**Background**

A robotics team prepares lunar missions by driving remotely in sand pits and quarries on Earth. It needs a four-wheeled solar lunar rover as a trial vehicle, three a year.

**Goals**

- Drive at 3 km/h on firm level ground, climb 15°, and drive for 2 hours on a charge.
- Hold still on a 30° slope after an emergency stop or loss of power. The computer stays on after a stop.
- Turn on the spot and travel sideways. For slip trials, any wheel must take any heading without reversing its rolling direction.
- Keep all wheels on the ground with a 20 mm hole under one. Raise and lower the body by 40 mm.
- Give the driver a stereo view from at least 450 mm up: 150° to either side, 50° down, 40° up.
- Turn the solar surface 25° to either side. Parked in full sun, it must feed computer, radio and cameras.
- Carry a 5 kg payload under the belly on four M4 threads, 75 mm square (VESA 75), with a 2 A supply at battery voltage.

**Constraints**

- At most 35 kg without payload.
- Standing in any posture, it fits a transport case of 1,000 × 800 × 750 mm inside.
- 150 mm clear under the bare body at normal height.
- Outdoors: sand, dust, splashes, −10 to 40 °C. Knocks from above must not land on the steering gear.
- The battery is changed in the field without removing the solar surface.
- Parts and outside work under €60,000 a rover; dedicated tooling under €2,000 in all.
- The maker is a small robotics firm with printers, an electronics bench, a lathe and a milling machine. Local suppliers cast, mould, forge, cut and fold sheet, wind composites, cut gears, weld, coat and make circuit boards.

## Design

## What 40 kg on four wheels asks

I size everything for 35 kg plus the 5 kg payload: 392 N, or 98 N a wheel. On rubble two diagonal wheels can carry it all, 196 N each. I also take 196 N sideways at the ground, for a wheel jammed against a rock.

On a 30° slope the wheels must hold 392 × 0.5 × 0.08 = 15.7 N m together. With the centre of mass about 270 mm up and a wheelbase of 636 mm, the lower pair carries about three quarters, so 5.9 N m each.

## Choices that set the layout

| Question | Chosen | Rejected, and why |
|---|---|---|
| Leg | Two parallel links, 121 mm long and 45 mm apart | A single swing arm leans the steering axis by the 25° that the leg lifts |
| Wheel drive | Motor and gear at each wheel's hub | Motors in the body need shafts through a lifting leg and a 360° steering joint |
| Steering stop | Loose ring between peg and fork | A 3 mm peg against a fixed 5 mm tab at 18.5 mm radius leaves only 335° |
| Power to the hub | Cable in a free loop | A slip ring needs a hollow steering shaft, where the angle rod runs |
| Main metal parts | Milled and turned | Casting patterns for this many shapes break the tooling limit |

A narrow body carries the battery and electronics. The solar panel rolls above it, and the cameras stand on a short mast in front.

## One motor size for ten joints

The cost limit favours few kinds of expensive drive. Wheels, steering, pan and tilt share a 40 × 8 mm frameless motor and a size 11 strain wave gear: 50:1 in the wheels, 100:1 elsewhere. The head's drives are far too strong, which I accept for common spares. Each leg and the panel have a braked planetary gearmotor, all of one type.

| Axis | Need, N m | Rated / peak, N m |
|---|---|---|
| Wheel, 15° climb, lower pair | 2.5 + about 0.5 rolling | 3.5 / 8.3 |
| Steering | 196 N × 0.8 × 0.03 m = 4.7 | 5 / 11 |
| Leg lift, diagonal stand | 196 N × 0.121 m = 23.7 | 24 / 36 |
| Panel | 0.7 weight; in a 10 m/s wind 61 Pa × 0.29 m² × 1.2 × 0.137 m = 2.9 more | 8 / 12 |
| Head | about 1 kg × 9.81 × 0.055 m = 0.5 | 5 / 11 |

At the wheel, 0.1 N m × 50 × 0.7 gives 3.5 N m. A spring-applied brake on each wheel's rotor holds 7.5 N m at the wheel.

Wheel bearings are two 6903 with their centres 10 mm apart. The midpoint between them lies 2 mm from the wheel's middle plane, so its weight hardly tilts them. The side force gives 196 × 0.08 / 0.010 = 1.6 kN on each. In the steering the lever is 208 mm. The wheel's pair would see about 4 kN there, above its static rating of about 2.5 kN. There I use a back-to-back 7903 pair with 31 mm between load centres: 1.3 kN.

## Legs that lift and give

A 17-tooth pinion drives a sector of a 64-tooth wheel, module 1.5: 8 × 64/17 × 0.8 = 24 N m. At 36 N m the tooth force is 750 N, and 750 / (8 × 1.5 × 0.42) is about 150 MPa in the bronze sector. The pinion's far end runs in a bush, so the gearmotor's shaft doesn't carry the tooth force alone.

The sector moves the link through a 216 N/mm die spring at 25 mm radius. That is 9.2 N/mm at the wheel. Unladen, with 78 N a wheel and the spring's preload worth 9 N each way, a hole of up to 2 × (156 − 18) / 9.2 = 30 mm just unloads a wheel; uneven weight takes some of that off.

Lift and spring add up, so heels on the levers land on the gear room's floor once the link has risen 30° from its normal position. The steering lid is then 5.6 mm below the cross plate that shields it.

## Half a turn each way, with a cable

The peg takes the ring's tab along, and the tab swings 13° each way in the fork. The steering therefore stops just past half a turn.

The hub cable is gripped only at the body and in the fork. Between them it lies in a loop under the lower link and slides through two 10 mm eyes. The loop draws in as the fork turns and springs open again. Other leg cables run in covered channels in the links. The head's harness rises in a bight behind the mast, which pays out for the pan.

## Wheels, shell and panel

The wheel is a crowned aluminium drum, 160 × 110 mm, with 24 zigzag ribs 1.5 mm high. A rigid tread keeps its shape through slip trials. The steps inside leave at least 1.6 mm of wall.

Carrier and border of the panel are 6 mm sheets, channelled and glued face to face into a box section. This gives a stiff frame without a welding jig.

## Materials and processes at three a year

| Pieces | Material | Process, and what it asks |
|---|---|---|
| Housings, end blocks, belly tray, cross plates | 6061-T6 | Milled; pockets open to one side, rounded corners |
| Forks, links, levers, panel brackets | 7075-T6 | Milled; in the legs it is there for shock loads, as they have no damper |
| Drums, dishes, hub barrels, collars | 6061-T6 | Turned; tread milled on a rotary axis |
| Drive shafts, spacers | Stainless 303 | Turned |
| Leg pivot shafts | 42CrMo4 | Turned; flats and key seat milled |
| Sector / pinion | Phosphor bronze / C45 | Hobbed |
| Side plates, lid, deck, battery strap, hub and link covers | 5052-H32 | Laser-cut, flat except the battery strap |
| Nose, tail and head shells | Resin | Printed and painted; no mould |

Motors, strain wave gears, bearings, brakes, cameras, battery and solar laminate are bought.

## Stopping without losing the computer

The stop button opens the drive supply and the brake supply, but not the computer's. Two relays in series feed the drives, so one welded relay can't keep them alive. The wheel brakes need their own core in the hub cable, so that motors driven downhill can't hold them open. It isn't in the model yet: the cable's four cores are drive supply, return and the CAN pair, so a fifth must be added.

## Building it and getting back in

Each frameless drive is built as three main groups: output, rotor, and a cartridge of stator and board. Legs are preassembled on the bench. Deck, rails and end blocks form the body; then come lever packs, block covers, sides, legs, lid, panel, cross plates, mast, shells and tray. Leads are plugged in through the right side, and the battery and its hatch go in last.

For service, one set screw frees a cartridge once its cover is off. A hub also needs its wheel off, and the head's two drives must come off their mounts. The battery slides out behind a hatch with six screws. With two set screws loose, the level panel slides rearward off its pivots.

## Check against the brief

| Target | Verdict |
|---|---|
| 3 km/h | Speed met: 120 rpm gives 3.6 km/h on level ground. Long drives not shown: 3 km/h means 5,000 rpm into the gear, and greased size 11 sets usually allow 3,500 on average; its maker must clear this, or the gear must change |
| 15° climb | Torque met on firm ground, 3.0 against 3.5 N m; loose sand and the hub's heat to be tested |
| 2 h driving | To be tested: 333 Wh allows 166 W on average |
| Hold on 30° | To be tested: the brakes hold 7.5 against 5.9 N m, but their supply core is missing, and the tread's grip and the unbraked steering are unproven |
| Computer on after a stop | Met |
| Turn on the spot, any heading | Met by range; cable life to be tested |
| 20 mm hole | To be tested; up to 30 mm by calculation |
| Body ±40 mm | Met: 49 up, 52 down |
| View | Met: lenses 542 mm up; 170° each side, 60° down, 45° up |
| Panel 25° each way | Met: 30°, or 25° with a leg on the low side raised over 20° |
| Parked supply | Met in rated sun: 36 W against 18 W |
| Payload | Met: VESA 75 threads and a 2 A lead |
| 35 kg | To be weighed: 30 kg in round figures, 31.9 kg summed by piece |
| Transport case | Met: about 935 × 715 × 650 mm, each at its worst posture; the length is with the nose lowered and the head turned back and up |
| 150 mm clearance | Met: 183 mm under the keel's plug, about 176 with the springs loaded; the fork ends hang lower, at 52 mm |
| Sand, splashes, temperature | To be tested; lip seals and silicone-bedded joints |
| Steering guarded from above | Covered: the cross plates reach 310 mm out, the housings 292 mm; the plates' strength is to be tested |
| Battery change | Met with the panel level; rolled 30° down on the right, it hangs in the battery's way, so the manual must have it levelled before the battery is flat |
| Cost and tooling | Not shown; shared drives, flat sheet and mould-free parts serve both, but quotes must be summed against €60,000 and €2,000 |

Weak spots that stay open:

- The legs have no damper, so rocks are crossed at a crawl. The buyer has yet to say if that will do.
- The lift has almost no margin at its rated torque on a diagonal stand. Raising the body on all four wheels takes only half as much.
- Steering and head have no brakes. If a wheel swings on the slope, the steering must get them.
- The wheel electronics may reach about 120 °C in the closed hub, an estimate still to be tested. Board, magnets and grease must be rated for it, or the hub needs a better heat path.
- At the edge of the panel's 25° rule, a hub cable can brush its underside. The loop must be led lower.

To the buyer: a hot hub could burn a hand that takes the wheel off or grips the fork beside it. Each fork therefore carries two hot-surface signs, one on each side of its arm just above the wheel; on the broad face behind the wheel, the wheel would hide them. They are 12.5 mm wide, as the arm is only 14 mm high, and so are read from close by. Before release I measure how long hubs need to cool after hard work on a hot day before anyone handles them, and the manual gives that time.

design.py (build123d, millimetres) builds the pieces and their assembly, and ends with product, the parts list, where each made piece names the folder of its shop programs. Its other words: bodies: what moves as one, the first standing still; joins: how the copies of a body hold; joints: a tree, each at 0 in the pose drawn; stops: copies that meet at the end of a range; loops: pins that close a linkage; couples: gears, screws, belts and cables; followers: pushed along until they touch; rolls: how it runs on the floor; springs: their two ends; cables: drawn only; order: each copy with the way it comes from, and how far; show: about six seconds of the product at work; along: threaded on before the wire is fixed; yearly: how many are made in a year; spec: the ratings, loads, sizes and flows of such a product; drives: what moves each axis; tools: tool points with their payload. Part 1 of 4:

FILE: design.py
"""Four-wheeled solar lunar rover. The nose points to -y, the rover's left side is +x."""

import functools
import math
from collections import defaultdict

from build123d import *


# ---- The stance
LIFT_DROOP = 9  # the links hang this far below level
STEER = {"front left": -25, "front right": 31, "rear left": 30, "rear right": -30}
PANEL_ROLL, HEAD_PAN, HEAD_TILT = 24, 52, 9

# ---- Wheel; z runs outward along its axle
WHEEL_R, WHEEL_HALF, CROWN = 80, 55, 8
RIBS, RIB_HIGH, RIB_WIDE, RIB_SWING, RIB_WAVES, RIB_CORNER = 24, 1.5, 2, 10, 6, 2.6
DRUM_FLANGE, DRUM_MOUTH_R, DRUM_LIP_R, RIM_SCREW_R, LIP_HOLE_R = 4, 50, 61, 56, 66.5
DRUM_STEPS = ((51, 70), (45, 71.5), (38, 73), (29, 74.5), (17, 76))  # half length and radius of each step inside; 1.6 of wall at least
DISH_R, DISH_FLANGE_R, DISH_WALL = 48, 60, 2.5

# ---- Drive unit, used ten times; z = 0 is the housing's face at the collar, the motor lies toward +z
CASE, CASE_CORNER, STEER_LEN, HEAD_LEN, LID, LID_SCREW = 50, 6, 82, 76, 4, 19.5
COLLAR_D, COLLAR_LEN, LIP_D, LIP = 50, 16, 56, 2
SPIGOT_D, SPIGOT_LEN = 42, 14
SHAFT_D, EYE_Z, EYE, SHAFT_END, STUB_END, STUB_SCREW_R = 17, -17, 14, -39, -20, 5
BEARING_D, BEARING_W, BEARING_Z, TIGHT = 30, 7, (-12.5, -2.5), 0.015  # two 6903; outer rings sit N7
SPREAD = 10  # the steering has a 7903 pair back to back, so much wider apart: 31 between its load centres, good for 87 N m
ON_SHAFT = 0.006  # inner rings sit k5
GEAR_D, GEAR_W, GEAR_SCREW_R, CUP_Z, CUP_BOSS = 40, 5, 17.5, 7, 2.35  # size 11 strain wave set
GEAR_Z = CUP_Z + 17.2
CUP_BORE, CUP_SCREW_R = 6, 6  # the pilot alone centres the flexspline; six M3 12.9 at 2 N m carry 18 N m by friction, against 11 at peak
STUB_DOWEL_R, STUB_DOWEL_LEN, STUB_DOWEL_DEEP = 6, 8, 4.5  # one dowel 3 m6 keys each head shaft
STUB_SLOT, PAN_SLOT_ANGLE, CHEEK_SLOT_ANGLE = (0.6, 4), 90, -90  # the radial slot that takes it: play, depth and place
SHIELD_Z, SHIELD_FLANGE, SHIELD_BOSS = GEAR_Z + GEAR_W, 3, 16
WAVE_TOP, WAVE_LEN = SHIELD_Z - 0.2, 8.6
SET_SCREWS = (0, 90)  # in the wave generator's hub
ROTOR_BEARING_Z, STATOR_Z, STACK = (29.6, 35.6), 45.5, 8  # two 686 and a 40 x 8 frameless motor
BRAKE_LEN, BRAKE_FLANGE, BRAKE_DISC_Z, BRAKE_FLAT, BRAKE_RISE = 13, 5, 42.3, 3.5, 5  # a hub's motor lies BRAKE_RISE further out, behind its brake
SKIRT_Z, LOCK_Z, LOCK_R = STATOR_Z - 14, STATOR_Z - 11, 21  # the carrier's end, and the tip of the set screw that holds it
CLOCK = {"steering": 0, "wheel": 150, "pan": 90, "tilt": 180}  # how far each carrier is turned from having that screw on -x
BOARD_Z, BOARD_D, BOARD_T, BOARD_SCREW_R, BOARD_TURN, ROOM_D = 61.5, 42, 1.6, 18.3, 30, 44
BOARD_RIM_R, BOARD_PAD_D, BOARD_AIR = 20, 5, 1  # the board rests on a rim and two pads, where it has no copper; so much air lies under the rest
BOARD_NOTCH, PHASE_PADS, PHASE_PITCH, HALL_PADS, BRAKE_PADS = 12, (-9.5, -6), 3.2, (-11, 5.4), (-7.8, 4.2)
MAGNET_D, MAGNET_T, MAGNET_Z = 6, 2.5, BOARD_Z - 4.3
ROD_Z, ROD_TOP, ROD_THREAD, ROD_BUSH_Z = 2.3, MAGNET_Z - 1, 7, STATOR_Z - 4  # the rod that brings the output angle up to the board
ROD_SLIP = 2.03  # its holes in the output shaft and in the rotor's bush
CLAMP_T, WASHER_T, NUT_T, KEY_W, KEY_LEN = 1.5, 1, 5, 5, 12
THREAD_D = SHAFT_D - 0.03  # M17 x 1, 6g; the hubs slip over it
TAB_W, TAB_DEEP = 4, 1.7  # slot for the inner tab of an MB3 lock washer

# ---- Fork; its origin is where steering axis and axle cross, x runs outward
FORK_TOP, FORK_OUT, FORK_T, FORK_WIDE, FORK_BEVEL, FORK_EYE_D = 110, -78, 14, 40, 30, 44
FORK_KNEE, KNEE_POCKET, KNEE_DEEP = 22, (26, 20, 5.2), 4  # the slant inside the fork, and the pocket in it: length, width, corner radius
SIGN, SIGN_T, SIGN_X = 12.5, 0.2, -25  # the hot-surface signs on both sides of the fork's arm, where the wheel doesn't hide them
HUB_X, HUB_D, HUB_SCREW_R, COVER_T = -6, 56, 24.5, 2
HUB_LEN = HUB_X - FORK_OUT - FORK_T
DUCT_X, DUCT_D, PLATE_SCREW, BOOT_Z, BOOT_LEN = -71, 7, (15, 12), 68, 35
DUCT_SPOT_D, DUCT_SPOT_Z = 9, 82  # a spot face under the cable plate, on which the duct's drill starts square
BRAKE_WAY, STEER_WAY = (20.5, 34.5), (22.5, 64.5)  # radius and floor of the grooves for leads in barrel and steering housing
RING_R, RING_T, RING_SUNK, RING_TAB, RING_SWING, PEG_R, PEG_Z = (12.7, 16), 3, 2.2, (24, 5), 13, 18.5, -19  # the steering's stop
HOUSING_Z = FORK_TOP - EYE_Z

# ---- Suspension; a link runs along x from its inner pivot, its straight arm on +y
AXLE_Y, PIVOT_X, PIVOT_Z, LINK_GAP, LINK = 318, 98.5, 244, 45, 121
BOSS_R, ARM_H, LINK_HALF, BRACE_T, BRACE_BEND, BRACE_END = 14, 22, 36, 8, 31, 103
LUG_X, LUG_Z, LUG_HALF, LUG_ROOM_D, LUG_FLOOR = -47, 18, 17, 22, 6
LUG_SCREW, LUG_DUCT = (12, 9.5), (11, 4)
EAR_HALF, EAR_WALL, BUSH_FLANGE = 19, 8, 1
ARM_IN, PIN_IN, ARM_OUT = EAR_HALF + BUSH_FLANGE + 0.1, LUG_HALF + BUSH_FLANGE + 0.1, LINK_HALF - COVER_T
GUIDE_X, GUIDE_Y, GUIDE_TURN = 26, 25, 45  # two screw eyes under the lower link carry the hub cable's loop, and it slides through both
GUIDE_BORE, GUIDE_WIRE, GUIDE_SHANK, GUIDE_IN = 10, 2.6, 10, 5  # the eye as sold, and how far it is screwed in
GUIDE_DROP = ARM_H / 2 + GUIDE_SHANK - GUIDE_IN + GUIDE_WIRE + GUIDE_BORE / 2
HUB_LOOP = ((24, -35, 18.5), (86, -35, 14.5), (115, 6, 18), (101, 53, 23), (54, 53, GUIDE_DROP))  # its way to the first eye: along, across and under the link
CHANNEL_W, CHANNEL_FLOOR, CHANNEL_END, NECK_W, NECK_FLOOR, CABLE_EXIT = 8, 25.5, 22, 4, 28, LINK / 2 - 10  # cable way under the cover
CHANNEL_START = CABLE_EXIT - 4
LINK_SCREWS = [(x, s * 7) for x in (14, LINK - 14) for s in (1, -1)]
TIE_HOLES = [(LINK / 2, s * 7) for s in (1, -1)]
PIVOT_D, PIN_D, FLATS, PIVOT_BORE, PIN_SEAT_D, PIN_HEAD, PIN_END = 15, 12, 12, 6, 16, (20, 2.1), -9.5
FLATS_PLAY = 0.1  # of the levers across the pivot shaft's flats
SENSOR_D, SENSOR_T = 12, 2
PRESS = 0.05  # of pins and caps in the links' H7 bores

# ---- Lift drive: gearmotor, pinion and sector, in series with a spring
MODULE, PINION_TEETH, SECTOR_TEETH, SECTOR_HALF, SECTOR_T, PINION_T, BACKLASH = 1.5, 17, 64, 30, 8, 10, 0.08
TEETH_TURN = 3  # the teeth lie so much higher than the spring, and clear the gear room's floor
JOURNAL_D, JOURNAL_LEN, JOURNAL_BORE = PIVOT_D - 0.06, 12, 10.5
MESH = MODULE * (PINION_TEETH + SECTOR_TEETH) / 2
LEVER_T, LEVER_GAP, LEVER_R, LEVER_HALF, LEVER_TURN, HUB_R, SECTOR_BORE = 6, 0.2, 45, 24, 10, 14, 20
PILOT_BORE, PILOT_D, PILOT_LEN, PILOT_SEAT = 20.4, 22.6, 2, (23, 1.5)  # rings that hold the levers in line until the shaft is in
SPRING_X, SPRING_HOLE, SPRING_ROD, SPRING_LEN = 25, 20, 10, 24.8  # ISO 10243, 20 x 25, 216 N/mm: 1 N m at the pivot when it begins to give, 29 at the stop
RELIEF_R = 1.7  # of the window's corners; they leave 7.8 of rim under the sector's teeth, and 6.7 in the levers
STOP_R, STOP_ANGLE, SPRING_TRAVEL = 13.5, 54, 12
LIFT, BUMP, HEEL = 25, 30, (27, 35)  # lift and spring add up: at BUMP the levers' heels land on the gear room's floor, with the steering lid 5.6 under the cross plate
MOTOR_D, MOTOR_LEN, MOTOR_PILOT, MOTOR_SCREW_R, MOTOR_SHAFT, MOTOR_SHAFT_LEN, MOTOR_WALL = 32, 115, 18, 13, 8, 21, 4
MOTOR_KEY = 0.8  # how far its 2 x 2 key stands out
MESH_ANGLE = LIFT_DROOP + LEVER_TURN + TEETH_TURN
PINION_AT = (PIVOT_X - MESH * math.cos(math.radians(MESH_ANGLE)), PIVOT_Z + MESH * math.sin(math.radians(MESH_ANGLE)))

# ---- Body; heights are from the floor
BODY_HALF, BODY_LOW, BODY_HIGH, BLOCK_HIGH, SHEET = 84, 212, 317, 334, 2
BODY_END = AXLE_Y - EAR_HALF
EAR = ((90, BODY_LOW), (117, 238), (117, 302), (80, 328), (62, BLOCK_HIGH))
EAR_ROOM = ((88.5, 215.5), (113.5, 239.5), (113.5, 300), (84, 321))
BLOCK_SCREWS = [(s * x, z) for x, z in ((62, 327), (25, 217.5), (110.5, 266.5)) for s in (1, -1)]
BLOCK_DOWELS = [(s * 32, 327.5) for s in (1, -1)]
RAIL_W, TOP_RAIL_H, LOW_RAIL_H = 8, 12, 18
RAIL_X, TOP_RAIL_Z, LOW_RAIL_Z = BODY_HALF - SHEET - RAIL_W / 2, BODY_HIGH - SHEET - TOP_RAIL_H / 2, BODY_LOW + LOW_RAIL_H / 2
DECK_Z, DECK_HALF = BODY_LOW + LOW_RAIL_H, 265
TOP_SCREW_Y, LOW_SCREW_Y = (-253, -218, -183, 0, 183, 218, 253), (-253, -123, 0, 123, 253)
LID_SCREW_Y, DECK_SCREW_Y, TRAY_SCREW_Y = (-270, -45, 45, 270), (-240, -150, -50, 50, 150, 240), (-270, -90, 90, 270)
BAR, BAR_Y, BAR_Z = 10, 78, 272
LID_HOLES = ((60, -205), (0, -194), (0, -62))  # for the cables of head, panel and panel drive, with their plugs on
GROMMETS = {"Head grommet": ((4, -4, 0), (2.4, 1.5, 0), (1.4, 5.5, 0)), "Panel grommet": ((4, 0, 0), (2, 0, 5)), "Grommet": ((3.5, 0, 0),)}  # diameter and place of each cable in them
HATCH_END, HATCH_Z, OPENING_Z, OPENINGS = 258, (226, 305.5), (231, 302), ((-66, 66), (90, 245))  # service hatch in the right side
HATCH_SCREWS = [(s * y, z) for y, z in ((252, 266), (BAR_Y, 245), (BAR_Y, 292)) for s in (1, -1)]
TRAY_HALF, TRAY_END, TRAY_CORNER, TRAY_DEEP, TRAY_LIP, TRAY_FLOOR = 92, 388, (62, 9), 19, 1, 2.5
TRAY_RIB, TRAY_LEDGE, TRAY_PAD = 6, (80, 10), 24  # the rib under each block cover; half width and depth of the hollow between the screws' pads, and their length
KEEL_HALF, KEEL_FRONT, KEEL_REAR, KEEL_DEEP = 52, -370, 130, 8
PAYLOAD_PITCH, PAYLOAD_HOLE_Y, PAYLOAD_HOLE_D = 75, -65, 16  # four M4 as VESA 75 under the keel, and a way for the payload's cable
BATTERY, BATTERY_X, PAD = (146, 80, 67), -1, (60, 50, 10)  # it lies across the body between two foam pads, and slides out through the hatch
POWER_BOARD, POWER_Y, POWER_SCREW, STANDOFF = (130, 128), -120, (60, 59), 8
SOCKET_PITCH, SOCKET_Y, SOCKET_HIGH = 13.8, 56, 8  # two rows for the drives on the power board
SIDE_SOCKETS = {"battery": (-57, 26), "isolator": (-57, -14), "inlet": (-57, -38), "charger": (-40, -38),
                "stop": (59, 30), "computer": (59, 16), "payload": (59, -4), "resistor": (57, -36)}
RESISTOR_Y, RESISTOR_SCREWS = -158, ((19.85, 10.7), (-19.85, -10.7))  # under the deck
STRAP_W, STRAP_T, STRAP_BEND, STRAP_PLAY, STRAP_END, STRAP_SCREW = 40, 1.5, 2, 0.5, 58, (51, 12)
UNITS = {"Computer": ((110, 84, 24), 130), "Radio": ((44, 64, 16), 220), "Solar charger": ((50, 64, 22), -220)}  # size and y

# ---- Nose and tail; z runs forward from the end block, y is the height above NOSE_Z
NOSE_Z, NOSE_WALL, NOSE_FRONT = 273, 2.5, 9
NOSE_ROWS = (  # z, half width, top, bottom, fullness above and below
    (0, 83.5, 61, -60, 4.6, 6), (20, 83.2, 61, -60, 4.6, 6), (38, 82, 60, -59.5, 4.3, 5),
    (50, 79.5, 58, -58, 3.8, 3.7), (57, 76.5, 56, -56, 3.4, 2.9), (62, 72.5, 53.5, -53.5, 3.1, 2.45))
NOSE_LEN = NOSE_ROWS[-1][0]
OVAL_TOP, OVAL_ARCS = 52, ((220, 10), (38, 78), (60, 115), (50, 152))  # radius and heading at the end of each arc
BEZEL_T, BEZEL_DEEP, BEZEL_SPIGOT, BEZEL_RING, BEZEL_SLOPE = 2, 4, 9.5, 12, 5
BEZEL_SCREWS = [(0, 47)] + [(s * x, y) for x, y in ((61, 24), (61.5, -16), (10.5, -47)) for s in (1, -1)]
NOSE_SCREWS = [(s * 32, y) for y in (-20, 20) for s in (1, -1)]
SADDLE, SADDLE_HIGH, COVE, COVE_GAP = (112, 45, 10), 1.5, 2.5, 0.4  # the pad on top: width, length, corner radius; coves rise from it round pylons and mast
PORT_Y, PORT_W, PORT_LEN = -49, 8, 16  # notches for the leg cables, open toward the block
CLIP_X, CLIP_T, CLIP_REACH, HUB_CABLE = 56, 1.2, 10.5, 5  # the P-clips that grip the hub cables
PORT_CABLES = ((HUB_CABLE, CLIP_T + HUB_CABLE / 2), (2.6, 9.4), (2, 13.4))  # of hub, steering and angle sensor: diameter, and distance from the block
SEAL_X, SEAL_SLOT, SEAL_T, SEAL_SLIT, SEAL_WALL = 66.5, (2.6, 11, 18), 3, 0.3, 2.5  # a rubber plate shuts each notch, squeezed by 13% in its slot
SWITCH_X, INLET_Y = 22, 22  # the switches and sockets on the tail

# ---- Cross plates; y runs from the inner edge outward
WING_Y, WING_Z, WING_HALF, WING_CHORD, WING_TIP = 278, 361, 310, 156, 68
WING_RIM, WING_RIB, WING_SKIN, WING_CELL_R = 4, 3, 1.5, 8  # what the pockets underneath leave standing, and their corners
WING_CELL, WING_GRID, WING_BEAM = (62, 40), (4, 3), 16  # a pocket's size, columns and rows on each side, and the solid strip over each pylon
PYLON_X, PYLON_T, PYLON_CORNER, PYLON_FRONT, PYLON_BACK, PYLON_SCREW_Y, PYLON_TAB_Z = 45, 10, 4, 373, 290, (307, 345), 327
HARNESS_D, HARNESS_AT = 8, (12, -293)  # the head's wrapped cables pass through the front plate behind the mast, 21 clear of the panel's edge

# ---- Mast and head
MAST_Y, MAST_Z, FOOT_D, FOOT_SCREW, FOOT_TAB, FOOT_HOLE = AXLE_Y + EAR_HALF, 360, 47, (14, 318), (43, 9, 310), 14.5
PAN_PLATE, PAN_SCREW, TILT_PAD, TILT_FACE = (58, 50, 7), (24, 20), 2, 42
CHEEK_R, CHEEK_T, CHEEK_NECK, CHEEK_TOP, CHEEK_SCREW_X, DISC_D, DISC_SCREW_R = 21, 12, 34, 39, 11, 35, 13.5
CHEEK_X = (HEAD_LEN + LID + 1 - EYE_Z) / 2
CHEEK_DUCT = 6.5  # where the cables of cameras and antenna run in the idler cheek's thickness
HEAD_WIDE, HEAD_HIGH, HEAD_FRONT, HEAD_BACK, HEAD_Z, HEAD_WALL, HEAD_EDGE, HEAD_BEVEL = 137, 41, -25, 86, 55, 2, 12, 4
EYE_X, EYE_BORE, EYE_RING, EYE_OUT = 38.5, 32.5, (40.6, 37), 6
BRIDGE_HIGH, BRIDGE_OUT, BRIDGE_NOTCH, SEAM = 35, 3, (38, 10), 0.5
CROWN_PAD, CROWN_HIGH = ((0, -14), (46, 8), (50, 62), (26, 78)), 4
CROWN_HOLES = ((-9, 6), (-4, 12), (3, 3), (8, 9))
HEAD_PAD_Z, SHELL_SCREWS, SHELL_PEGS = 43, ((14, 58), (-14, 58), (50, 66), (-50, 66)), ((12, -16), (-12, -16))
SHELL_PEG_HOLE, SHELL_PEG_SLOT = 3.3, 0.8  # one peg locates the shells in a hole; the other only clocks them, in a slot so much longer
CAMERA, CAMERA_Y, LENS_D, LENS_FRONT, BAR_POST_X = (29, 30, 29), 36, 31, -28, 10
ANTENNA_D, ANTENNA_H, ANTENNA_Y = 20, 10, 62  # upright under the crown, above all metal of the rover; the head's paint has no metal flake
ANTENNA_TOP = HEAD_Z + HEAD_HIGH / 2 + CROWN_HIGH - HEAD_WALL
C_MOUNT, C_PITCH = 25.4, 25.4 / 32  # the lenses' 1"-32 thread

# ---- Solar panel; z = 0 is its upper face
PANEL_Z, PANEL_RISE, PANEL, PANEL_T, BORDER, LAMINATE_T, FOIL = 335, 60, (548, 536), 6, 18, 4, 0.2
FRAME_WALL, FRAME_SKIN = 3, 1.5  # carrier and border are channelled where they meet, and glued into a box section
CELL, CELL_PITCH, CELL_COUNT, RIBBON_X = (95, 46.5, 0.3), (100, 51), (5, 9), 24
TRUNNION_Y, TRUNNION_T, TRUNNION_FOOT, BRACKET_T, BRACKET_HALF, BRACKET_SCREW_X = 122, 12, 6, 10, 90, (-70, -30, 30, 70)
BRACKET_OFF, BRACKET_TOP, BRACKET_HUB = TRUNNION_T / 2 + BUSH_FLANGE + 0.1 + BRACKET_T / 2, PANEL_RISE - 2 * PANEL_T, (20, 6)
BRACKET_Y = (BRACKET_OFF - TRUNNION_Y, BRACKET_OFF + TRUNNION_Y)  # each behind its trunnion: with two set screws loose, the panel slides off to the rear
PANEL_SWING, PANEL_STOP_R, SENSOR_SUNK = 30, 14, 1.6

# ---- Bushes where cables pass through metal: bore, outside, length
CABLE_BUSHES = {"link": (5, 6, 6), "axle": (7, 8, 12), "cheek": (4, 5, 28), "wing": (HARNESS_D, 14, 10)}  # the last is slit, and goes round the harness after its plugs have passed

# ---- The lid's grommets, as sold
GROMMET_HOLE, GROMMET_D, GROMMET_FLANGE = 20, 25, 2

# ---- Metric screws
PITCH = {2: 0.4, 2.5: 0.45, 3: 0.5, 4: 0.7}
CLEAR = {2: 2.4, 2.5: 2.9, 3: 3.4, 4: 4.5}
CAP_HEAD = {2: 3.8, 2.5: 4.5, 3: 5.5, 4: 7}
BUTTON_HEAD = {2.5: (4.7, 1.4), 3: (5.7, 1.65)}
DOWEL_TIGHT, DOWEL_SLIP, PEG_TIGHT, PEG_SLIP = 3.98, 4.03, 2.98, 3.03  # for dowels 4 m6 and 3 m6
CLINCH_D = 4.2  # hole for self-clinching M3 nuts and standoffs
HEX_KEY = {2: 1.5, 2.5: 2, 3: 2.5, 4: 3}

X, Y, Z = Vector(1, 0, 0), Vector(0, 1, 0), Vector(0, 0, 1)
UP, DOWN = (Align.CENTER, Align.CENTER, Align.MIN), (Align.CENTER, Align.CENTER, Align.MAX)
CUT = Mode.SUBTRACT


# ======== Features that many pieces share
def facing(point, normal=Z):
    """A place on a face, with z out of the metal."""
    return Location(Plane(point, z_dir=normal))


def polar(radius, angle):
    return radius * math.cos(math.radians(angle)), radius * math.sin(math.radians(angle))


def ring_of(radius, count, z, start=0, normal=Z):
    return [facing((*polar(radius, start + k * 360 / count), z), normal) for k in range(count)]


def corners(x, y):
    return [(x, y), (-x, y), (-x, -y), (x, -y)]


def both_sides(half):
    """A whole outline from its right half."""
    return [*half, *((-x, y) for x, y in reversed(half) if x)]


def turned(points, mode=Mode.ADD):
    """Revolves an outline of (radius, z) about z; a third number chamfers that corner."""
    line = []
    for before, point, after in zip([points[-1], *points], points, [*points[1:], points[0]]):
        here = Vector(point[:2])
        line += [here + (Vector(p[:2]) - here).normalized() * point[2] for p in (before, after)] if len(point) > 2 else [here]
    revolve(Plane.XZ * Face(Wire.make_polygon(line)), Axis.Z, mode=mode)


def drilled(places, d, depth, lead=0):
    with Locations(*places):
        Cylinder(d / 2, depth, align=DOWN, mode=CUT)
        if lead:
            Cone(d / 2, d / 2 + lead, lead, align=DOWN, mode=CUT)


def tapped(places, d, depth):
    """A blind thread, with the core hole two pitches deeper."""
    drilled(places, d, depth)
    drilled(places, d - PITCH[d], depth + 2 * PITCH[d])


def reamed(places, d, depth):
    """A blind dowel hole, drilled a little deeper than it is reamed."""
    drilled(places, d, depth)
    drilled(places, round(d) - 0.2, depth + 0.6)


def countersunk(places, d, depth):
    """For ISO 10642."""
    drilled(places, CLEAR[d], depth, lead=1.12 * d - CLEAR[d] / 2)


def counterbored(places, d, depth, sunk):
    """For ISO 4762."""
    drilled(places, CLEAR[d], depth)
    drilled(places, CAP_HEAD[d] + 0.5, sunk)


def keyway(bore, width, deep, z0, z1, angle=0):
    """A hub's keyway to DIN 6885, toward +x."""
    with Locations(Rot(0, 0, angle) * Pos(0, 0, z0)):
        Box(bore / 2 + deep, width, z1 - z0, align=(Align.MIN, Align.CENTER, Align.MIN), mode=CUT)


def key_seat(radius, z, angle=0):
    """A shaft's seat for a key DIN 6885 A 5 x 5 x 12."""
    with BuildSketch(Plane(Rot(0, 0, angle) * Location(Plane.YZ.offset(radius)))) as seat:
        with Locations((0, z)):
            SlotOverall(KEY_LEN, KEY_W, rotation=90)
    extrude(seat.sketch, -3, mode=CUT)


def tube(bore, outside, length, z=0):
    turned([(bore / 2, z), (outside / 2, z), (outside / 2, z + length), (bore / 2, z + length)])


# ======== Drive unit
def gear_seats(length, clock, wall=CASE / 2, spread=0, rise=0):
    """The inside of every drive housing: collar seat, web, the gear's seat, and the bore and set screw for the motor's carrier."""
    drilled([facing((0, 0, 0), -Z)], SPIGOT_D, SPIGOT_LEN + spread, lead=0.5)
    drilled([facing((0, 0, length))], BEARING_D, length)
    drilled([facing((0, 0, length))], GEAR_D, length - GEAR_Z - spread)
    drilled([facing((0, 0, length))], ROOM_D, length - SKIRT_Z - spread - rise, lead=0.5)
    drilled(ring_of(GEAR_SCREW_R, 6, GEAR_Z + spread, 30), CLEAR[2.5], GEAR_Z - SPIGOT_LEN)
    drilled([Rot(0, 0, clock) * facing((-wall, 0, LOCK_Z + spread + rise), -X)], 3, wall - LOCK_R)


def lead_way(angle, radius, floor, top):
    """A groove along the motor's bore, in which leads pass outside the carrier."""
    with BuildSketch(Plane.XY.offset(floor)) as way:
        with Locations(polar(radius - 2, angle)):
            SlotCenterToCenter(4, 7, rotation=angle)
    extrude(way.sketch, top - floor, mode=CUT)


def square_case(length, lying=False):
    """One that lies on its +x side has sharp corners there."""
    with BuildSketch() as outline:
        Rectangle(CASE, CASE)
        fillet(outline.vertices().group_by(Axis.X)[0] if lying else outline.vertices(), CASE_CORNER)
    extrude(outline.sketch, length)


def lid_threads(length):
    tapped([facing((x, y, length)) for x, y in corners(LID_SCREW, LID_SCREW)], 2.5, 5)


def lid_plate(lying=False):
    """A lid lies on z = 0, with its spigot in the housing below."""
    square_case(LID, lying)
    turned([(0, -1.5), (ROOM_D / 2 - 0.03, -1.5, 0.4), (ROOM_D / 2 - 0.03, 0), (0, 0)])
    countersunk([facing((x, y, LID)) for x, y in corners(LID_SCREW, LID_SCREW)], 2.5, LID)


def lug_outline():
    """Seen along the pivot, which is the origin."""
    reach = -LUG_X - CASE / 2
    with BuildSketch(mode=Mode.PRIVATE) as lug:
        Circle(BOSS_R)
        Rectangle(reach, 2 * BOSS_R, align=(Align.MIN, Align.CENTER))
    return lug.sketch


def make_steering_housing():
    with BuildPart() as housing:
        square_case(STEER_LEN)
        for z, side in ((LUG_Z, -1), (LUG_Z + LINK_GAP, 1)):  # side: where the link lies; the cover is opposite
            extrude(Plane((LUG_X, side * LUG_HALF, z), X, -side * Y) * lug_outline(), 2 * LUG_HALF - COVER_T)
            inner = -side * (LUG_HALF - COVER_T)
            drilled([facing((LUG_X, side * LUG_HALF, z), side * Y)], PIN_D + 2, 2 * LUG_HALF, lead=0.5)
            drilled([facing((LUG_X, inner, z), -side * Y)], LUG_ROOM_D, LUG_HALF - COVER_T - LUG_FLOOR)
            tapped([facing((LUG_X + LUG_SCREW[0], inner, z + s * LUG_SCREW[1]), -side * Y) for s in (1, -1)], 2, 5)
        gear_seats(STEER_LEN, CLOCK["steering"], spread=SPREAD)
        lead_way(180 + BOARD_TURN, *STEER_WAY, STEER_LEN)
        lid_threads(STEER_LEN)
        drilled([facing((LUG_X - BOSS_R, -LUG_DUCT[0], LUG_Z + LINK_GAP + LUG_DUCT[1]), -X)], 5, 46)  # cable way
    return housing.part


def make_steering_lid():
    with BuildPart() as lid:
        lid_plate()
        chamfer(lid.faces().sort_by(Axis.Z)[-1].outer_wire().edges(), 1)
    return lid.part


def make_mast_housing():
    with BuildPart() as housing:
        square_case(HEAD_LEN)
        gear_seats(HEAD_LEN, CLOCK["pan"])
        lid_threads(HEAD_LEN)
    return housing.part


def make_tilt_housing():
    with BuildPart() as housing:
        square_case(HEAD_LEN, lying=True)
        with Locations((CASE / 2, 0, TILT_FACE)):
            Box(TILT_PAD, CASE, PAN_PLATE[0] - 2, align=(Align.MIN, Align.CENTER, Align.CENTER))
        gear_seats(HEAD_LEN, CLOCK["tilt"], CASE / 2 + TILT_PAD)
        lid_threads(HEAD_LEN)
        tapped([facing((CASE / 2 + TILT_PAD, y, TILT_FACE + z), X) for z, y in corners(*PAN_SCREW)], 3, 6)
        with BuildSketch(Plane.YZ.offset(CASE / 2)):  # the head cable comes in here
            with Locations((0, HEAD_LEN + 1)):
                SlotOverall(12, 7, rotation=90)
        extrude(amount=-5, mode=CUT)
    return housing.part


def make_tilt_lid():
    """With the hollow axle on which the right cheek idles."""
    with BuildPart() as lid:
        lid_plate(lying=True)
        turned([(0, LID), (7.2, LID), (7.2, LID + 2), (6 + ON_SHAFT / 2, LID + 2), (6 + ON_SHAFT / 2, LID + 7, 0.4), (0, LID + 7)])
        drilled([facing((0, 0, LID + 7))], 8, LID + 9)
        with BuildSketch(Plane.XY.offset(LID)):
            with Locations((CASE / 2, 0)):
                SlotOverall(22, 7)
        extrude(amount=-LID - 2, mode=CUT)
    return lid.part


def make_hub_barrel():
    """The motor's carrier stands out of it, and is its pilot in the fork."""
    with BuildPart() as barrel:
        turned([(0, 0), (HUB_D / 2, 0, 0.5), (HUB_D / 2, HUB_LEN), (0, HUB_LEN)])
        gear_seats(HUB_LEN, CLOCK["wheel"], HUB_D / 2, rise=BRAKE_RISE)
        lead_way(0, *BRAKE_WAY, HUB_LEN)
        tapped(ring_of(HUB_SCREW_R, 4, HUB_LEN, 45), 2.5, 5)
    return barrel.part


def collar_body(lip, spread=0):
    low, high, top, seat = BEARING_Z[0] + BEARING_W, BEARING_Z[1] + spread, SPIGOT_LEN + spread, (BEARING_D - TIGHT) / 2
    rim = [(LIP_D / 2, -COLLAR_LEN, 0.3), (LIP_D / 2, LIP - COLLAR_LEN, 0.3), (COLLAR_D / 2, LIP - COLLAR_LEN)] if lip else [(COLLAR_D / 2, -COLLAR_LEN, 0.3)]
    turned([(seat, -COLLAR_LEN, 0.5), *rim, (COLLAR_D / 2, -0.1), (SPIGOT_D / 2 - 0.015, -0.1), (SPIGOT_D / 2 - 0.015, top, 0.5), (seat, top, 0.4),
            (seat, high), (13.5, high), (13.5, low), (seat, low)])
    tapped(ring_of(GEAR_SCREW_R, 6, top, 30), 2.5, 8)


def make_collar():
    with BuildPart() as collar:
        collar_body(False)
    return collar.part


def make_tilt_collar():
    with BuildPart() as collar:
        collar_body(True)
    return collar.part


def make_steering_collar():
    with BuildPart() as collar:
        collar_body(True, SPREAD)
        reamed([facing((PEG_R, 0, -COLLAR_LEN), -Z)], PEG_TIGHT, PEG_Z + 10 + COLLAR_LEN)
    return collar.part


def shaft_body(end, edge, spread=0, rod=True):
    """Bearing seats, flange and the pilot for the flexspline."""
    flange, cup, seat, slip, pilot = BEARING_Z[1] + BEARING_W + spread, CUP_Z + spread, (SHAFT_D + ON_SHAFT) / 2, THREAD_D / 2, CUP_BORE / 2 - 0.01
    turned([(0, end), (slip, end, edge), (slip, BEARING_Z[0] - 0.5), (seat, BEARING_Z[0]), (seat, flange), (10.5, flange), (10.5, cup, 0.3),
            (pilot, cup), (pilot, cup + 3.3, 0.3), (0, cup + 3.3)])
    tapped(ring_of(CUP_SCREW_R, 6, cup), 3, 5)
    if rod:
        reamed([facing((0, 0, cup + 3.3))], ROD_SLIP, CUP_Z + 3.3 - ROD_Z)


def keyed_end():
    """Threaded M17 x 1 for a KM3 nut."""
    key_seat(SHAFT_D / 2, EYE_Z - EYE / 2 + 0.5)
    with Locations((SHAFT_D / 2 - TAB_DEEP, 0, SHAFT_END)):
        Box(TAB_DEEP, TAB_W, EYE_Z - EYE / 2 - SHAFT_END, align=(Align.MIN, Align.CENTER, Align.MIN), mode=CUT)


def make_output_shaft():
    with BuildPart() as shaft:
        shaft_body(SHAFT_END, 1, rod=False)
        keyed_end()
    return shaft.part


def make_steering_shaft():
    with BuildPart() as shaft:
        shaft_body(SHAFT_END, 1, SPREAD)
        keyed_end()
    return shaft.part


def make_head_shaft():
    with BuildPart() as shaft:
        shaft_body(STUB_END, 0.5)
        tapped(ring_of(STUB_SCREW_R, 3, STUB_END, 90, -Z), 3, 7)
        reamed(ring_of(STUB_DOWEL_R, 1, STUB_END, -90, -Z), PEG_TIGHT, STUB_DOWEL_DEEP)
    return shaft.part


def make_seal_sleeve():
    with BuildPart() as sleeve:
        turned([(SHAFT_D / 2, EYE_Z), (10, EYE_Z), (10, BEARING_Z[0], 0.4), (SHAFT_D / 2, BEARING_Z[0])])
    return sleeve.part


def make_bearing_spacer():
    """Between the inner rings, as long as the collar's shoulder: the nut clamps through it, and not through the balls."""
    with BuildPart() as spacer:
        tube(SHAFT_D + 0.1, 20.5, BEARING_Z[1] - BEARING_Z[0] - BEARING_W)
    return spacer.part


def make_steering_spacer():
    """As long as its collar's shoulder, so that the nut closes the matched pair to the preload ground into it."""
    with BuildPart() as spacer:
        tube(SHAFT_D + 0.1, 20.5, BEARING_Z[1] + SPREAD - BEARING_Z[0] - BEARING_W)
    return spacer.part


def make_clamp_ring():
    with BuildPart() as ring:
        tube(CUP_BORE + 0.2, 18, CLAMP_T)
        drilled(ring_of(CUP_SCREW_R, 6, CLAMP_T), CLEAR[3], CLAMP_T)
    return ring.part


def make_bearing_shield():
    """Clamps the circular spline and carries the rotor's bearings; their outer rings slide in H7 seats, each up to the shoulder between them."""
    low, high, outer, boss, seat = *ROTOR_BEARING_Z, GEAR_D / 2 - 0.015, SHIELD_BOSS / 2, 6.505
    with BuildPart() as shield:
        turned([(14.3, SHIELD_Z), (outer, SHIELD_Z, 0.4), (outer, SHIELD_Z + SHIELD_FLANGE, 0.3), (boss, SHIELD_Z + SHIELD_FLANGE), (boss, high + 5, 0.3),
                (seat, high + 5, 0.3), (seat, high), (5.5, high), (5.5, low + 5), (seat, low + 5), (seat, low, 0.3), (14.3, low)])
        drilled(ring_of(GEAR_SCREW_R, 6, SHIELD_Z + SHIELD_FLANGE, 30), CLEAR[2.5], SHIELD_FLANGE)
    return shield.part


def rotor_body(rise):
    """Seats for wave generator, bearings and magnet ring."""
    end, seat, stator = WAVE_TOP - WAVE_LEN, ROTOR_BEARING_Z[1] + 5, STATOR_Z + rise
    turned([(0, end), (2.49, end, 0.3), (2.49, WAVE_TOP), (3 + ON_SHAFT / 2, WAVE_TOP, 0.2), (3 + ON_SHAFT / 2, seat), (4, seat), (4, stator - 3), (10, stator - 3), (10, stator - 2),
            (8.485, stator - 2), (8.485, stator + STACK + 2, 0.4), (0, stator + STACK + 2)])
    with Locations(*(Rot(0, 0, angle) * Pos(2.2, 0, end) for angle in SET_SCREWS)):  # flats for the set screws
        Box(1, 5, WAVE_LEN - 0.3, align=(Align.MIN, Align.CENTER, Align.MIN), mode=CUT)


def make_rotor_shaft():
    """Hollow for the encoder rod, which it steadies in a bush."""
    with BuildPart() as shaft:
        rotor_body(0)
        drilled([facing((0, 0, STATOR_Z + STACK + 2))], 12, STACK + 3)
        reamed([facing((0, 0, ROD_BUSH_Z + 3))], 4.98, 3)
        drilled([facing((0, 0, WAVE_TOP - WAVE_LEN), -Z)], 2.5, ROD_BUSH_Z - WAVE_TOP + WAVE_LEN, lead=0.3)
    return shaft.part


def make_hub_rotor_shaft():
    """It turns the brake's disc by a flat, and carries the encoder's magnet itself."""
    magnet = MAGNET_Z + BRAKE_RISE
    with BuildPart() as shaft:
        rotor_body(BRAKE_RISE)
        turned([(0, STATOR_Z + BRAKE_RISE), (4, STATOR_Z + BRAKE_RISE), (4, magnet + 1.5), (0, magnet + 1.5)])
        drilled([facing((0, 0, magnet + 1.5))], MAGNET_D + 0.05, 1.5)
        with Locations((BRAKE_FLAT, 0, ROTOR_BEARING_Z[1] + 5)):
            Box(1, 8, 5, align=(Align.MIN, Align.CENTER, Align.MIN), mode=CUT)
    return shaft.part


def make_encoder_rod():
    """Ground. It slips into the output shaft with slow retaining compound, which cures once the rotor's bush holds it true; its top is threaded M2."""
    with BuildPart() as rod:
        turned([(0, 0), (1, 0, 0.25), (1, ROD_TOP - ROD_Z, 0.25), (0, ROD_TOP - ROD_Z)])
    return rod.part


def make_magnet_holder():
    """Screws off the rod, so that the rotor can be drawn off."""
    with BuildPart() as holder:
        turned([(1, -6), (4, -6, 0.3), (4, 1.5), (MAGNET_D / 2 + 0.025, 1.5), (MAGNET_D / 2 + 0.025, 0), (1, 0)])
    return holder.part


def make_board_carrier():
    """A cup with the stator bonded into it and the board on top. With its set screw out it slides out of the housing, and bares the gear's screws."""
    bore, outer, stack_top = GEAR_D / 2 + 0.025, ROOM_D / 2 - 0.04, STATOR_Z + STACK
    with BuildPart() as carrier:
        turned([(bore, SKIRT_Z, 0.4), (outer, SKIRT_Z, 0.4), (outer, BOARD_Z, 0.4), (15, BOARD_Z), (15, BOARD_Z - 2.5), (19.5, BOARD_Z - 2.5), (19.5, stack_top), (bore, stack_top)])
        with BuildSketch(Plane.XY.offset(BOARD_Z)) as relief:
            Circle(BOARD_RIM_R)
            with PolarLocations(BOARD_SCREW_R, 2, 90 + BOARD_TURN):
                Circle(BOARD_PAD_D / 2, mode=CUT)
            fillet([v for v in relief.vertices() if abs(v.Y) > 1], 2.1)
        extrude(amount=-BOARD_AIR, mode=CUT)
        drilled(ring_of(BOARD_SCREW_R, 2, BOARD_Z, 90 + BOARD_TURN), 2, 2.5)
        drilled([facing((-ROOM_D / 2, 0, LOCK_Z), -X)], 3.2, ROOM_D / 2 - LOCK_R)
        with Locations(Rot(0, 0, BOARD_TURN) * Pos(-18, 0, stack_top + 1)):  # way for all leads
            Box(12, 10, BOARD_Z - stack_top, align=UP, mode=CUT)
    return carrier.part


def make_joint_board():
    with BuildPart() as board:
        Cylinder(BOARD_D / 2, BOARD_T, align=UP)
        drilled(ring_of(BOARD_SCREW_R, 2, BOARD_T, 90), 2.2, BOARD_T)
        drilled([facing((-BOARD_D / 2, 0, BOARD_T))], BOARD_NOTCH, BOARD_T)  # motor leads
    return board.part


def make_motor_stator():
    with BuildPart() as stack:
        tube(25.5, GEAR_D, STACK)
        with PolarLocations(12.75, 12):
            Box(2.4, 1.2, STACK, align=UP, mode=CUT)
    return stack.part


def make_motor_windings():
    with BuildPart() as windings:
        turned([(14, -3.6, 1), (18.4, -3.6, 1), (18.4, 0), (14, 0)])
        turned([(14, STACK), (18.4, STACK), (18.4, STACK + 3.6, 1), (14, STACK + 3.6, 1)])
        tube(27, 35, 1, STACK + 3.6)  # board of the Hall sensors
    return windings.part


def make_motor_rotor():
    with BuildPart() as rotor:
        tube(SHAFT_D, 24.7, STACK + 4, -2)
        with Locations((0, 0, -2)), PolarLocations(12.35, 14):
            Box(4, 0.5, STACK + 4, align=UP, mode=CUT)
    return rotor.part


def make_circular_spline():
    with BuildPart() as ring:
        turned([(14, 0), (GEAR_D / 2, 0, 0.4), (GEAR_D / 2, GEAR_W, 0.4), (14, GEAR_W)])
        drilled(ring_of(GEAR_SCREW_R, 6, GEAR_W, 30), CLEAR[2.5], GEAR_W)
    return ring.part


def make_flexspline():
    r, t, low, boss = 13.87, 0.335, CUP_Z - GEAR_Z, 8.75  # the maker's sizes
    with BuildPart() as cup:
        turned([(CUP_BORE / 2, low), (boss, low), (boss, low + t / 2), (r - 4 * t, low + t / 2), (r - t / 2, low + 4 * t), (r - t / 2, -t), (r, 0), (r, GEAR_W), (r - 1.5 * t, GEAR_W),
                (r - 1.5 * t, low + 4.5 * t), (r - 4.5 * t, low + 1.5 * t), (boss, low + 1.5 * t), (boss, low + CUP_BOSS), (CUP_BORE / 2, low + CUP_BOSS)])
        drilled(ring_of(CUP_SCREW_R, 6, low + CUP_BOSS), CLEAR[3], CUP_BOSS)
    return cup.part


def make_wave_generator():
    """Its hub points into the cup."""
    with BuildPart() as plug:
        turned([(2.5, 0), (13.27, 0), (13.27, -4.7), (12.2, -4.7), (12.2, -3), (10.7, -3), (10.7, -4.7), (6.25, -4.7), (6.25, -WAVE_LEN), (2.5, -WAVE_LEN)])
        drilled([Rot(0, 0, angle) * facing((6.25, 0, 1.8 - WAVE_LEN), X) for angle in SET_SCREWS], 2, 5)
    return plug.part


def make_brake():
    """Coil, springs, armature and cover. It stands round the shield's boss, and the gear's six screws hold it."""
    low, bore, disc = SHIELD_Z + SHIELD_FLANGE, SHIELD_BOSS / 2 + 0.05, BRAKE_DISC_Z
    with BuildPart() as brake:
        turned([(bore, low, 0.3), (GEAR_D / 2 - 0.1, low), (GEAR_D / 2 - 0.1, low + BRAKE_LEN, 0.4), (6, low + BRAKE_LEN), (6, disc + 1.5), (13.5, disc + 1.5),
                (13.5, disc - 0.1), (6, disc - 0.1), (6, disc - 1.3), (bore, disc - 1.3)])
        drilled(ring_of(GEAR_SCREW_R, 6, low + BRAKE_FLANGE, 30), CLEAR[2.5], BRAKE_FLANGE)
        with BuildSketch(Plane.XY.offset(low + BRAKE_FLANGE)):
            with PolarLocations(GEAR_SCREW_R + 3, 6, 30):
                SlotCenterToCenter(6, 5.2)
        extrude(amount=BRAKE_LEN, mode=CUT)
    return brake.part


def make_brake_disc():
    with BuildPart() as disc:
        tube(8.05, 26, 1.4, BRAKE_DISC_Z)
        with Locations((BRAKE_FLAT + 0.03, 0, BRAKE_DISC_Z)):
            Box(2, 8, 1.4, align=(Align.MIN, Align.CENTER, Align.MIN))
    return disc.part


def make_bearing_ring(bore, outside, width, inner):
    split = bore + (outside - bore) * 0.32
    with BuildPart() as ring:
        if inner:
            tube(bore, split, width)
        else:
            turned([(split / 2 + 0.25, 0.3), (outside / 2 - 1.5, 0.3), (outside / 2 - 1.5, 0), (outside / 2, 0, 0.2), (outside / 2, width, 0.2),
                    (outside / 2 - 1.5, width), (outside / 2 - 1.5, width - 0.3), (split / 2 + 0.25, width - 0.3)])
    return ring.part


def make_lip_seal():
    with BuildPart() as seal:
        turned([(10, 0), (BEARING_D / 2, 0), (BEARING_D / 2, 3), (13.5, 3), (13.5, 1), (11, 1), (10.6, 2), (10, 2)])
    return seal.part


def make_ring(bore, outside, length):
    with BuildPart() as ring:
        tube(bore, outside, length)
    return ring.part


def make_lock_washer():
    with BuildPart() as washer:
        tube(SHAFT_D + 0.1, 32, WASHER_T)
        with PolarLocations(16, 11):
            Box(7, 3.5, WASHER_T, align=UP, mode=CUT)
        with Locations((SHAFT_D / 2 - 0.5, 0)):  # the inner tab lies in the shaft's slot
            Box(2, TAB_W - 0.2, WASHER_T, align=UP)
        with Locations((-15.5, 0)):
            Box(5, 7, WASHER_T, align=UP, mode=CUT)
        with Locations((-12.8, 0, WASHER_T)):  # one outer tab is bent into the nut once that is tight; here it comes bent
            Box(WASHER_T, 3.5, 4, align=DOWN)
    return washer.part


def make_shaft_nut():
    with BuildPart() as nut:
        turned([(THREAD_D / 2, 0), (14, 0, 1.8), (14, NUT_T), (THREAD_D / 2, NUT_T)])
        with PolarLocations(14, 4):
            Box(4, 4, NUT_T, align=UP, mode=CUT)
    return nut.part

def make_key():
    with BuildPart() as key:
        with BuildSketch(Plane.YZ):
            SlotOverall(KEY_LEN, KEY_W, rotation=90)
        extrude(amount=KEY_W)
    return key.part


# ======== Wheel and fork
def crown(radius, z):
    return radius - CROWN * (z / WHEEL_HALF) ** 2


def stave(radius):
    """One rib's share of the crowned drum."""
    with BuildPart(mode=Mode.PRIVATE) as wedge:
        for z in (-WHEEL_HALF, 0, WHEEL_HALF):
            with BuildSketch(Plane.XY.offset(z)):
                with BuildLine():
                    arc = CenterArc((0, 0), crown(radius, z), -180 / RIBS, 360 / RIBS)
                    Polyline(arc @ 1, polar(DISH_R, 180 / RIBS), polar(DISH_R, -180 / RIBS), arc @ 0)
                make_face()
        loft()
    return wedge.part


def rib_line():
    """Corners of a rib's zigzag, as (round the wheel, along the axle); it runs out past both sides."""
    return [(RIB_SWING * (-1) ** k, WHEEL_HALF * k / RIB_WAVES) for k in range(-RIB_WAVES - 1, RIB_WAVES + 2)]


def hollow_drum():
    """The stepped inside, the flange for the dish and the holes in both rims."""
    face = WHEEL_HALF - DRUM_FLANGE
    inside = [(r, z) for (z, r), (nearer, _) in zip(DRUM_STEPS, [*DRUM_STEPS[1:], (0, 0)]) for z in (z, nearer) if z]
    turned([(0, WHEEL_HALF), (DRUM_MOUTH_R, WHEEL_HALF), (DRUM_MOUTH_R, face), *inside, *((r, -z) for r, z in reversed(inside)),
            (DRUM_LIP_R, -face), (DRUM_LIP_R, -WHEEL_HALF), (0, -WHEEL_HALF)], CUT)
    countersunk(ring_of(RIM_SCREW_R, RIBS, WHEEL_HALF), 2, DRUM_FLANGE)
    drilled(ring_of(LIP_HOLE_R, RIBS, -WHEEL_HALF, 0, -Z), 3, DRUM_FLANGE)


def drum_blank():
    """The drum before its crown and tread are cut."""
    with BuildPart() as blank:
        Cylinder(WHEEL_R, 2 * WHEEL_HALF)
        hollow_drum()
    return blank.part


def make_tread_drum():
    with BuildPart() as rib:
        with BuildSketch(Plane.YZ.offset(WHEEL_R - CROWN - 4)):
            with BuildLine():
                FilletPolyline(rib_line(), radius=RIB_CORNER)
                offset(amount=RIB_WIDE / 2)
            make_face()
        extrude(amount=CROWN + 5)
        add(stave(WHEEL_R), mode=Mode.INTERSECT)
        add(stave(WHEEL_R - RIB_HIGH))
    with BuildPart() as drum:
        add([rib.part.rotate(Axis.Z, k * 360 / RIBS, transform=True) for k in range(RIBS)])
        hollow_drum()
    return drum.part


def make_wheel_dish():
    hub, face, w = HUB_X - EYE_Z, WHEEL_HALF - DRUM_FLANGE, DISH_WALL
    floor, cone, step = hub + EYE, (38, 30), (41, 41)
    with BuildPart() as dish:
        turned([(SHAFT_D / 2, hub, 0.4), (15, hub), (15, floor - 3), (28, floor - 3), (cone[0] + 1, cone[1] - w), (step[0] + w, cone[1] - w), (step[0] + w, step[1] - w),
                (DISH_R + w, step[1] - w), (DISH_R + w, face - 5), (DISH_FLANGE_R, face - 5), (DISH_FLANGE_R, face), (DRUM_MOUTH_R - 0.03, face),
                (DRUM_MOUTH_R - 0.03, WHEEL_HALF, 0.4), (DISH_R, WHEEL_HALF, 0.5), (DISH_R, step[1]), (*step, 1), (step[0], cone[1]), cone, (27, floor), (SHAFT_D / 2, floor)])
        keyway(SHAFT_D, KEY_W, 2.3, hub, floor)
        drilled(ring_of(RIM_SCREW_R, RIBS, face), 2, 5)
    return dish.part


def fork_slope():
    """The middle of the fork's slanted face; x runs up the slope."""
    return Location(Plane((FORK_OUT + FORK_BEVEL / 2, 0, FORK_TOP - FORK_BEVEL / 2), X + Z, Z - X))


def fork_knee():
    """The middle of the slant inside the fork."""
    return Location(Plane((FORK_OUT + FORK_T + FORK_KNEE / 2, 0, FORK_TOP - EYE - FORK_KNEE / 2), X + Z, X - Z))


def ring_track():
    """The groove in the fork's eye for the stop ring and the collar's peg, with the notch in which the ring's tab swings."""
    reach, wide = RING_TAB
    with BuildSketch(mode=Mode.PRIVATE) as track:
        side = [Vector(-r, wide / 2 + 0.05).rotate(Axis.Z, -RING_SWING) for r in (RING_R[1], reach + 2.5)]
        Polygon(*((p.X, p.Y) for p in side), *((p.X, -p.Y) for p in reversed(side)), align=None)
        fillet(track.vertices().group_by(Axis.X)[0], 1.6)
        Circle(PEG_R + 2)
        Circle(RING_R[0] - 0.2, mode=CUT)
    return track.sketch


def make_stop_ring():
    """The peg takes its tab along to the end of the notch: the fork turns half a turn each way and no further, which a fixed stop can't allow."""
    with BuildPart() as ring:
        with BuildSketch():
            Circle(RING_R[1])
            Rectangle(*RING_TAB, align=(Align.MAX, Align.CENTER))
            Circle(RING_R[0], mode=CUT)
        extrude(amount=RING_T)
    return ring.part


def make_fork():
    inner, under, knee = FORK_OUT + FORK_T, FORK_TOP - EYE, FORK_KNEE
    with BuildPart() as fork:
        with BuildSketch(Plane.XZ) as side:
            Polygon((0, under), (0, FORK_TOP), (FORK_OUT + FORK_BEVEL, FORK_TOP), (FORK_OUT, FORK_TOP - FORK_BEVEL), (FORK_OUT, 0), (inner, 0), (inner, under - knee), (inner + knee, under), align=None)
            fillet([v for v in side.vertices() if (v.X, v.Y) in ((inner, under - knee), (inner + knee, under))], 12)
        extrude(amount=FORK_WIDE / 2, both=True)
        with BuildSketch(Plane.YZ.offset(FORK_OUT)):
            Circle(HUB_D / 2)
            Polygon(*both_sides([(HUB_D / 2, 0), (FORK_WIDE / 2, under - knee - 8)]), align=None)
        extrude(amount=FORK_T)
        with Locations((0, 0, under)):
            Cylinder(FORK_EYE_D / 2, EYE, align=UP)
        drilled([facing((0, 0, FORK_TOP))], SHAFT_D, EYE, lead=0.4)
        keyway(SHAFT_D, KEY_W, 2.3, under, FORK_TOP)
        drilled([facing((inner, 0, 0), X)], ROOM_D, FORK_T, lead=0.5)
        drilled([facing((FORK_OUT, *polar(HUB_SCREW_R, 45 + 90 * k)), -X) for k in range(4)], CLEAR[2.5], FORK_T)
        drilled([facing((DUCT_X, 0, FORK_TOP))], DUCT_SPOT_D, FORK_TOP - DUCT_SPOT_Z)
        drilled([facing((DUCT_X, 0, DUCT_SPOT_Z))], DUCT_D, DUCT_SPOT_Z - ROOM_D / 2)  # the hub cable's way
        with BuildSketch(Plane.YZ.offset(FORK_OUT)):
            with Locations((0, ROOM_D / 2 - 2)):
                SlotOverall(14, 9, rotation=90)
        extrude(amount=FORK_T, mode=CUT)
        extrude(Plane.XY.offset(FORK_TOP) * ring_track(), -RING_SUNK, mode=CUT)
        tapped([fork_slope() * Pos(x, y) for x, y in corners(*PLATE_SCREW)], 2, 5)
        with BuildSketch(Plane(fork_knee())):
            RectangleRounded(*KNEE_POCKET)
        extrude(amount=KNEE_DEEP, both=True, mode=CUT)
    return fork.part


def make_hot_sign():
    """A triangle with its tip toward +y."""
    half = SIGN * math.sqrt(3) / 4
    with BuildPart() as sign:
        with BuildSketch() as outline:
            Polygon((-SIGN / 2, -half), (SIGN / 2, -half), (0, half), align=None)
            fillet(outline.vertices(), 0.8)
        extrude(amount=SIGN_T)
    return sign.part


def make_hub_cover():
    with BuildPart() as cover:
        Cylinder(HUB_D / 2, COVER_T, align=UP)
        drilled(ring_of(HUB_SCREW_R, 4, COVER_T, 45), CLEAR[2.5], COVER_T)
    return cover.part


def make_cable_plate():
    with BuildPart() as plate:
        with BuildSketch():
            RectangleRounded(40, 34, 3)
            with Locations(((DUCT_X - FORK_OUT - FORK_BEVEL / 2) * math.sqrt(2) + 1, 0)):
                SlotOverall(12.5, DUCT_D + 0.4, mode=CUT)
        extrude(amount=COVER_T)
        countersunk([facing((x, y, COVER_T)) for x, y in corners(*PLATE_SCREW)], 2, COVER_T)
    return plate.part


# ======== Suspension
def arm_outline():
    with BuildSketch(mode=Mode.PRIVATE) as arm:
        Rectangle(LINK, ARM_H, align=(Align.MIN, Align.CENTER))
        with Locations((0, 0), (LINK, 0)):
            Circle(BOSS_R)
    return arm.sketch


def make_link():
    """A straight arm and a slanted brace, which straddle the end block's ear."""
    slope = math.atan2(ARM_OUT + ARM_IN, BRACE_END - BRACE_BEND)
    crotch = BRACE_END - BRACE_T / math.sin(slope)
    with BuildPart() as link:
        extrude(Plane.XZ.offset(-ARM_OUT) * arm_outline(), ARM_OUT - ARM_IN)
        with Locations(facing((0, -ARM_OUT, 0), -Y)):
            Cylinder(BOSS_R, ARM_OUT - ARM_IN, align=DOWN)
        with BuildSketch() as brace:
            Polygon((0, -ARM_OUT), (BRACE_BEND, -ARM_OUT), (BRACE_END, ARM_IN), (LINK, ARM_IN), (LINK, ARM_OUT), (0, ARM_OUT), (0, ARM_IN), (crotch, ARM_IN),
                    (crotch - 2 * ARM_IN / math.tan(slope), -ARM_IN), (0, -ARM_IN), align=None)
            fillet([v for v in brace.vertices() if 0 < v.X < LINK and not math.isclose(v.X, crotch)], 10)
            fillet([v for v in brace.vertices() if math.isclose(v.X, crotch)], 4.2)
        extrude(amount=ARM_H / 2, both=True)
        for x0, x1, wide, floor in ((CHANNEL_START, LINK - CHANNEL_END, CHANNEL_W, CHANNEL_FLOOR), (LINK - CHANNEL_END, LINK, NECK_W, NECK_FLOOR)):
            with BuildSketch(Plane.XZ.offset(-ARM_OUT)):
                with Locations(((x0 + x1) / 2, 0)):
                    SlotCenterToCenter(x1 - x0, wide)
            extrude(amount=ARM_OUT - floor, mode=CUT)
        drilled([facing((0, ARM_OUT, 0), Y)], PIVOT_D, ARM_OUT, lead=0.4)
        drilled([facing((0, -ARM_OUT, 0), -Y)], PIN_D, ARM_OUT)
        drilled([facing((LINK, ARM_OUT, 0), Y)], PIN_HEAD[0] + 0.4, PIN_HEAD[1])
        drilled([facing((LINK, ARM_OUT - PIN_HEAD[1], 0), Y)], PIN_SEAT_D, ARM_OUT - ARM_IN, lead=0.4)
        with Locations((0, ARM_OUT, 0)):  # keyway to DIN 6885
            Box(KEY_W, ARM_OUT - ARM_IN, PIVOT_D / 2 + 2.3, align=(Align.CENTER, Align.MAX, Align.MIN), mode=CUT)
        tapped([facing((x, ARM_OUT, z), Y) for x, z in LINK_SCREWS], 2, 5)
        drilled([facing((x, ARM_OUT, z), Y) for x, z in TIE_HOLES], 3.4, ARM_OUT - ARM_IN)
        drilled([facing((CABLE_EXIT, ARM_OUT, 0), Y)], CABLE_BUSHES["link"][1], ARM_OUT - ARM_IN)  # the cable of steering or angle sensor leaves here
        tapped([facing((GUIDE_X, s * GUIDE_Y, ARM_H / 2)) for s in (1, -1)], 3, GUIDE_IN + 1)  # for a lower link's cable eyes
    return link.part


def make_link_cover():
    with BuildPart() as cover:
        extrude(arm_outline(), COVER_T)
        countersunk([facing((x, y, COVER_T)) for x, y in LINK_SCREWS], 2, COVER_T)
        drilled([facing((x, y, COVER_T)) for x, y in TIE_HOLES], 3.4, COVER_T)
    return cover.part


def make_lug_cover():
    with BuildPart() as cover:
        extrude(lug_outline(), COVER_T)
        countersunk([facing((LUG_SCREW[0], s * LUG_SCREW[1], COVER_T)) for s in (1, -1)], 2, COVER_T)
    return cover.part


def make_link_cap():
    with BuildPart() as cap:
        turned([(0, -5), (PIN_D / 2 + PRESS / 2, -5, 0.4), (PIN_D / 2 + PRESS / 2, 0), (BOSS_R, 0), (BOSS_R, COVER_T, 0.5), (0, COVER_T)])
    return cap.part


def make_pivot_shaft():
    """z runs toward the link's straight arm. The key drives the link, the flats carry the levers."""
    room, big, small = EAR_HALF - EAR_WALL, PIVOT_D / 2 - 0.02, PIN_D / 2 - 0.02
    with BuildPart() as shaft:
        turned([(PIVOT_BORE / 2, 5.1 - ARM_OUT), (small, 5.1 - ARM_OUT, 0.6), (small, 0.2 - room), (big, 0.2 - room, 0.4), (big, ARM_OUT - 0.1, 0.4), (PIVOT_BORE / 2, ARM_OUT - 0.1)])
        key_seat(PIVOT_D / 2, (ARM_IN + ARM_OUT) / 2, -90)
        for s in (1, -1):
            with Locations((0, s * (FLATS / 2 + 2), -0.3)):
                Box(PIVOT_D, 4, 2 * room - 0.6 + 1, mode=CUT)
    return shaft.part
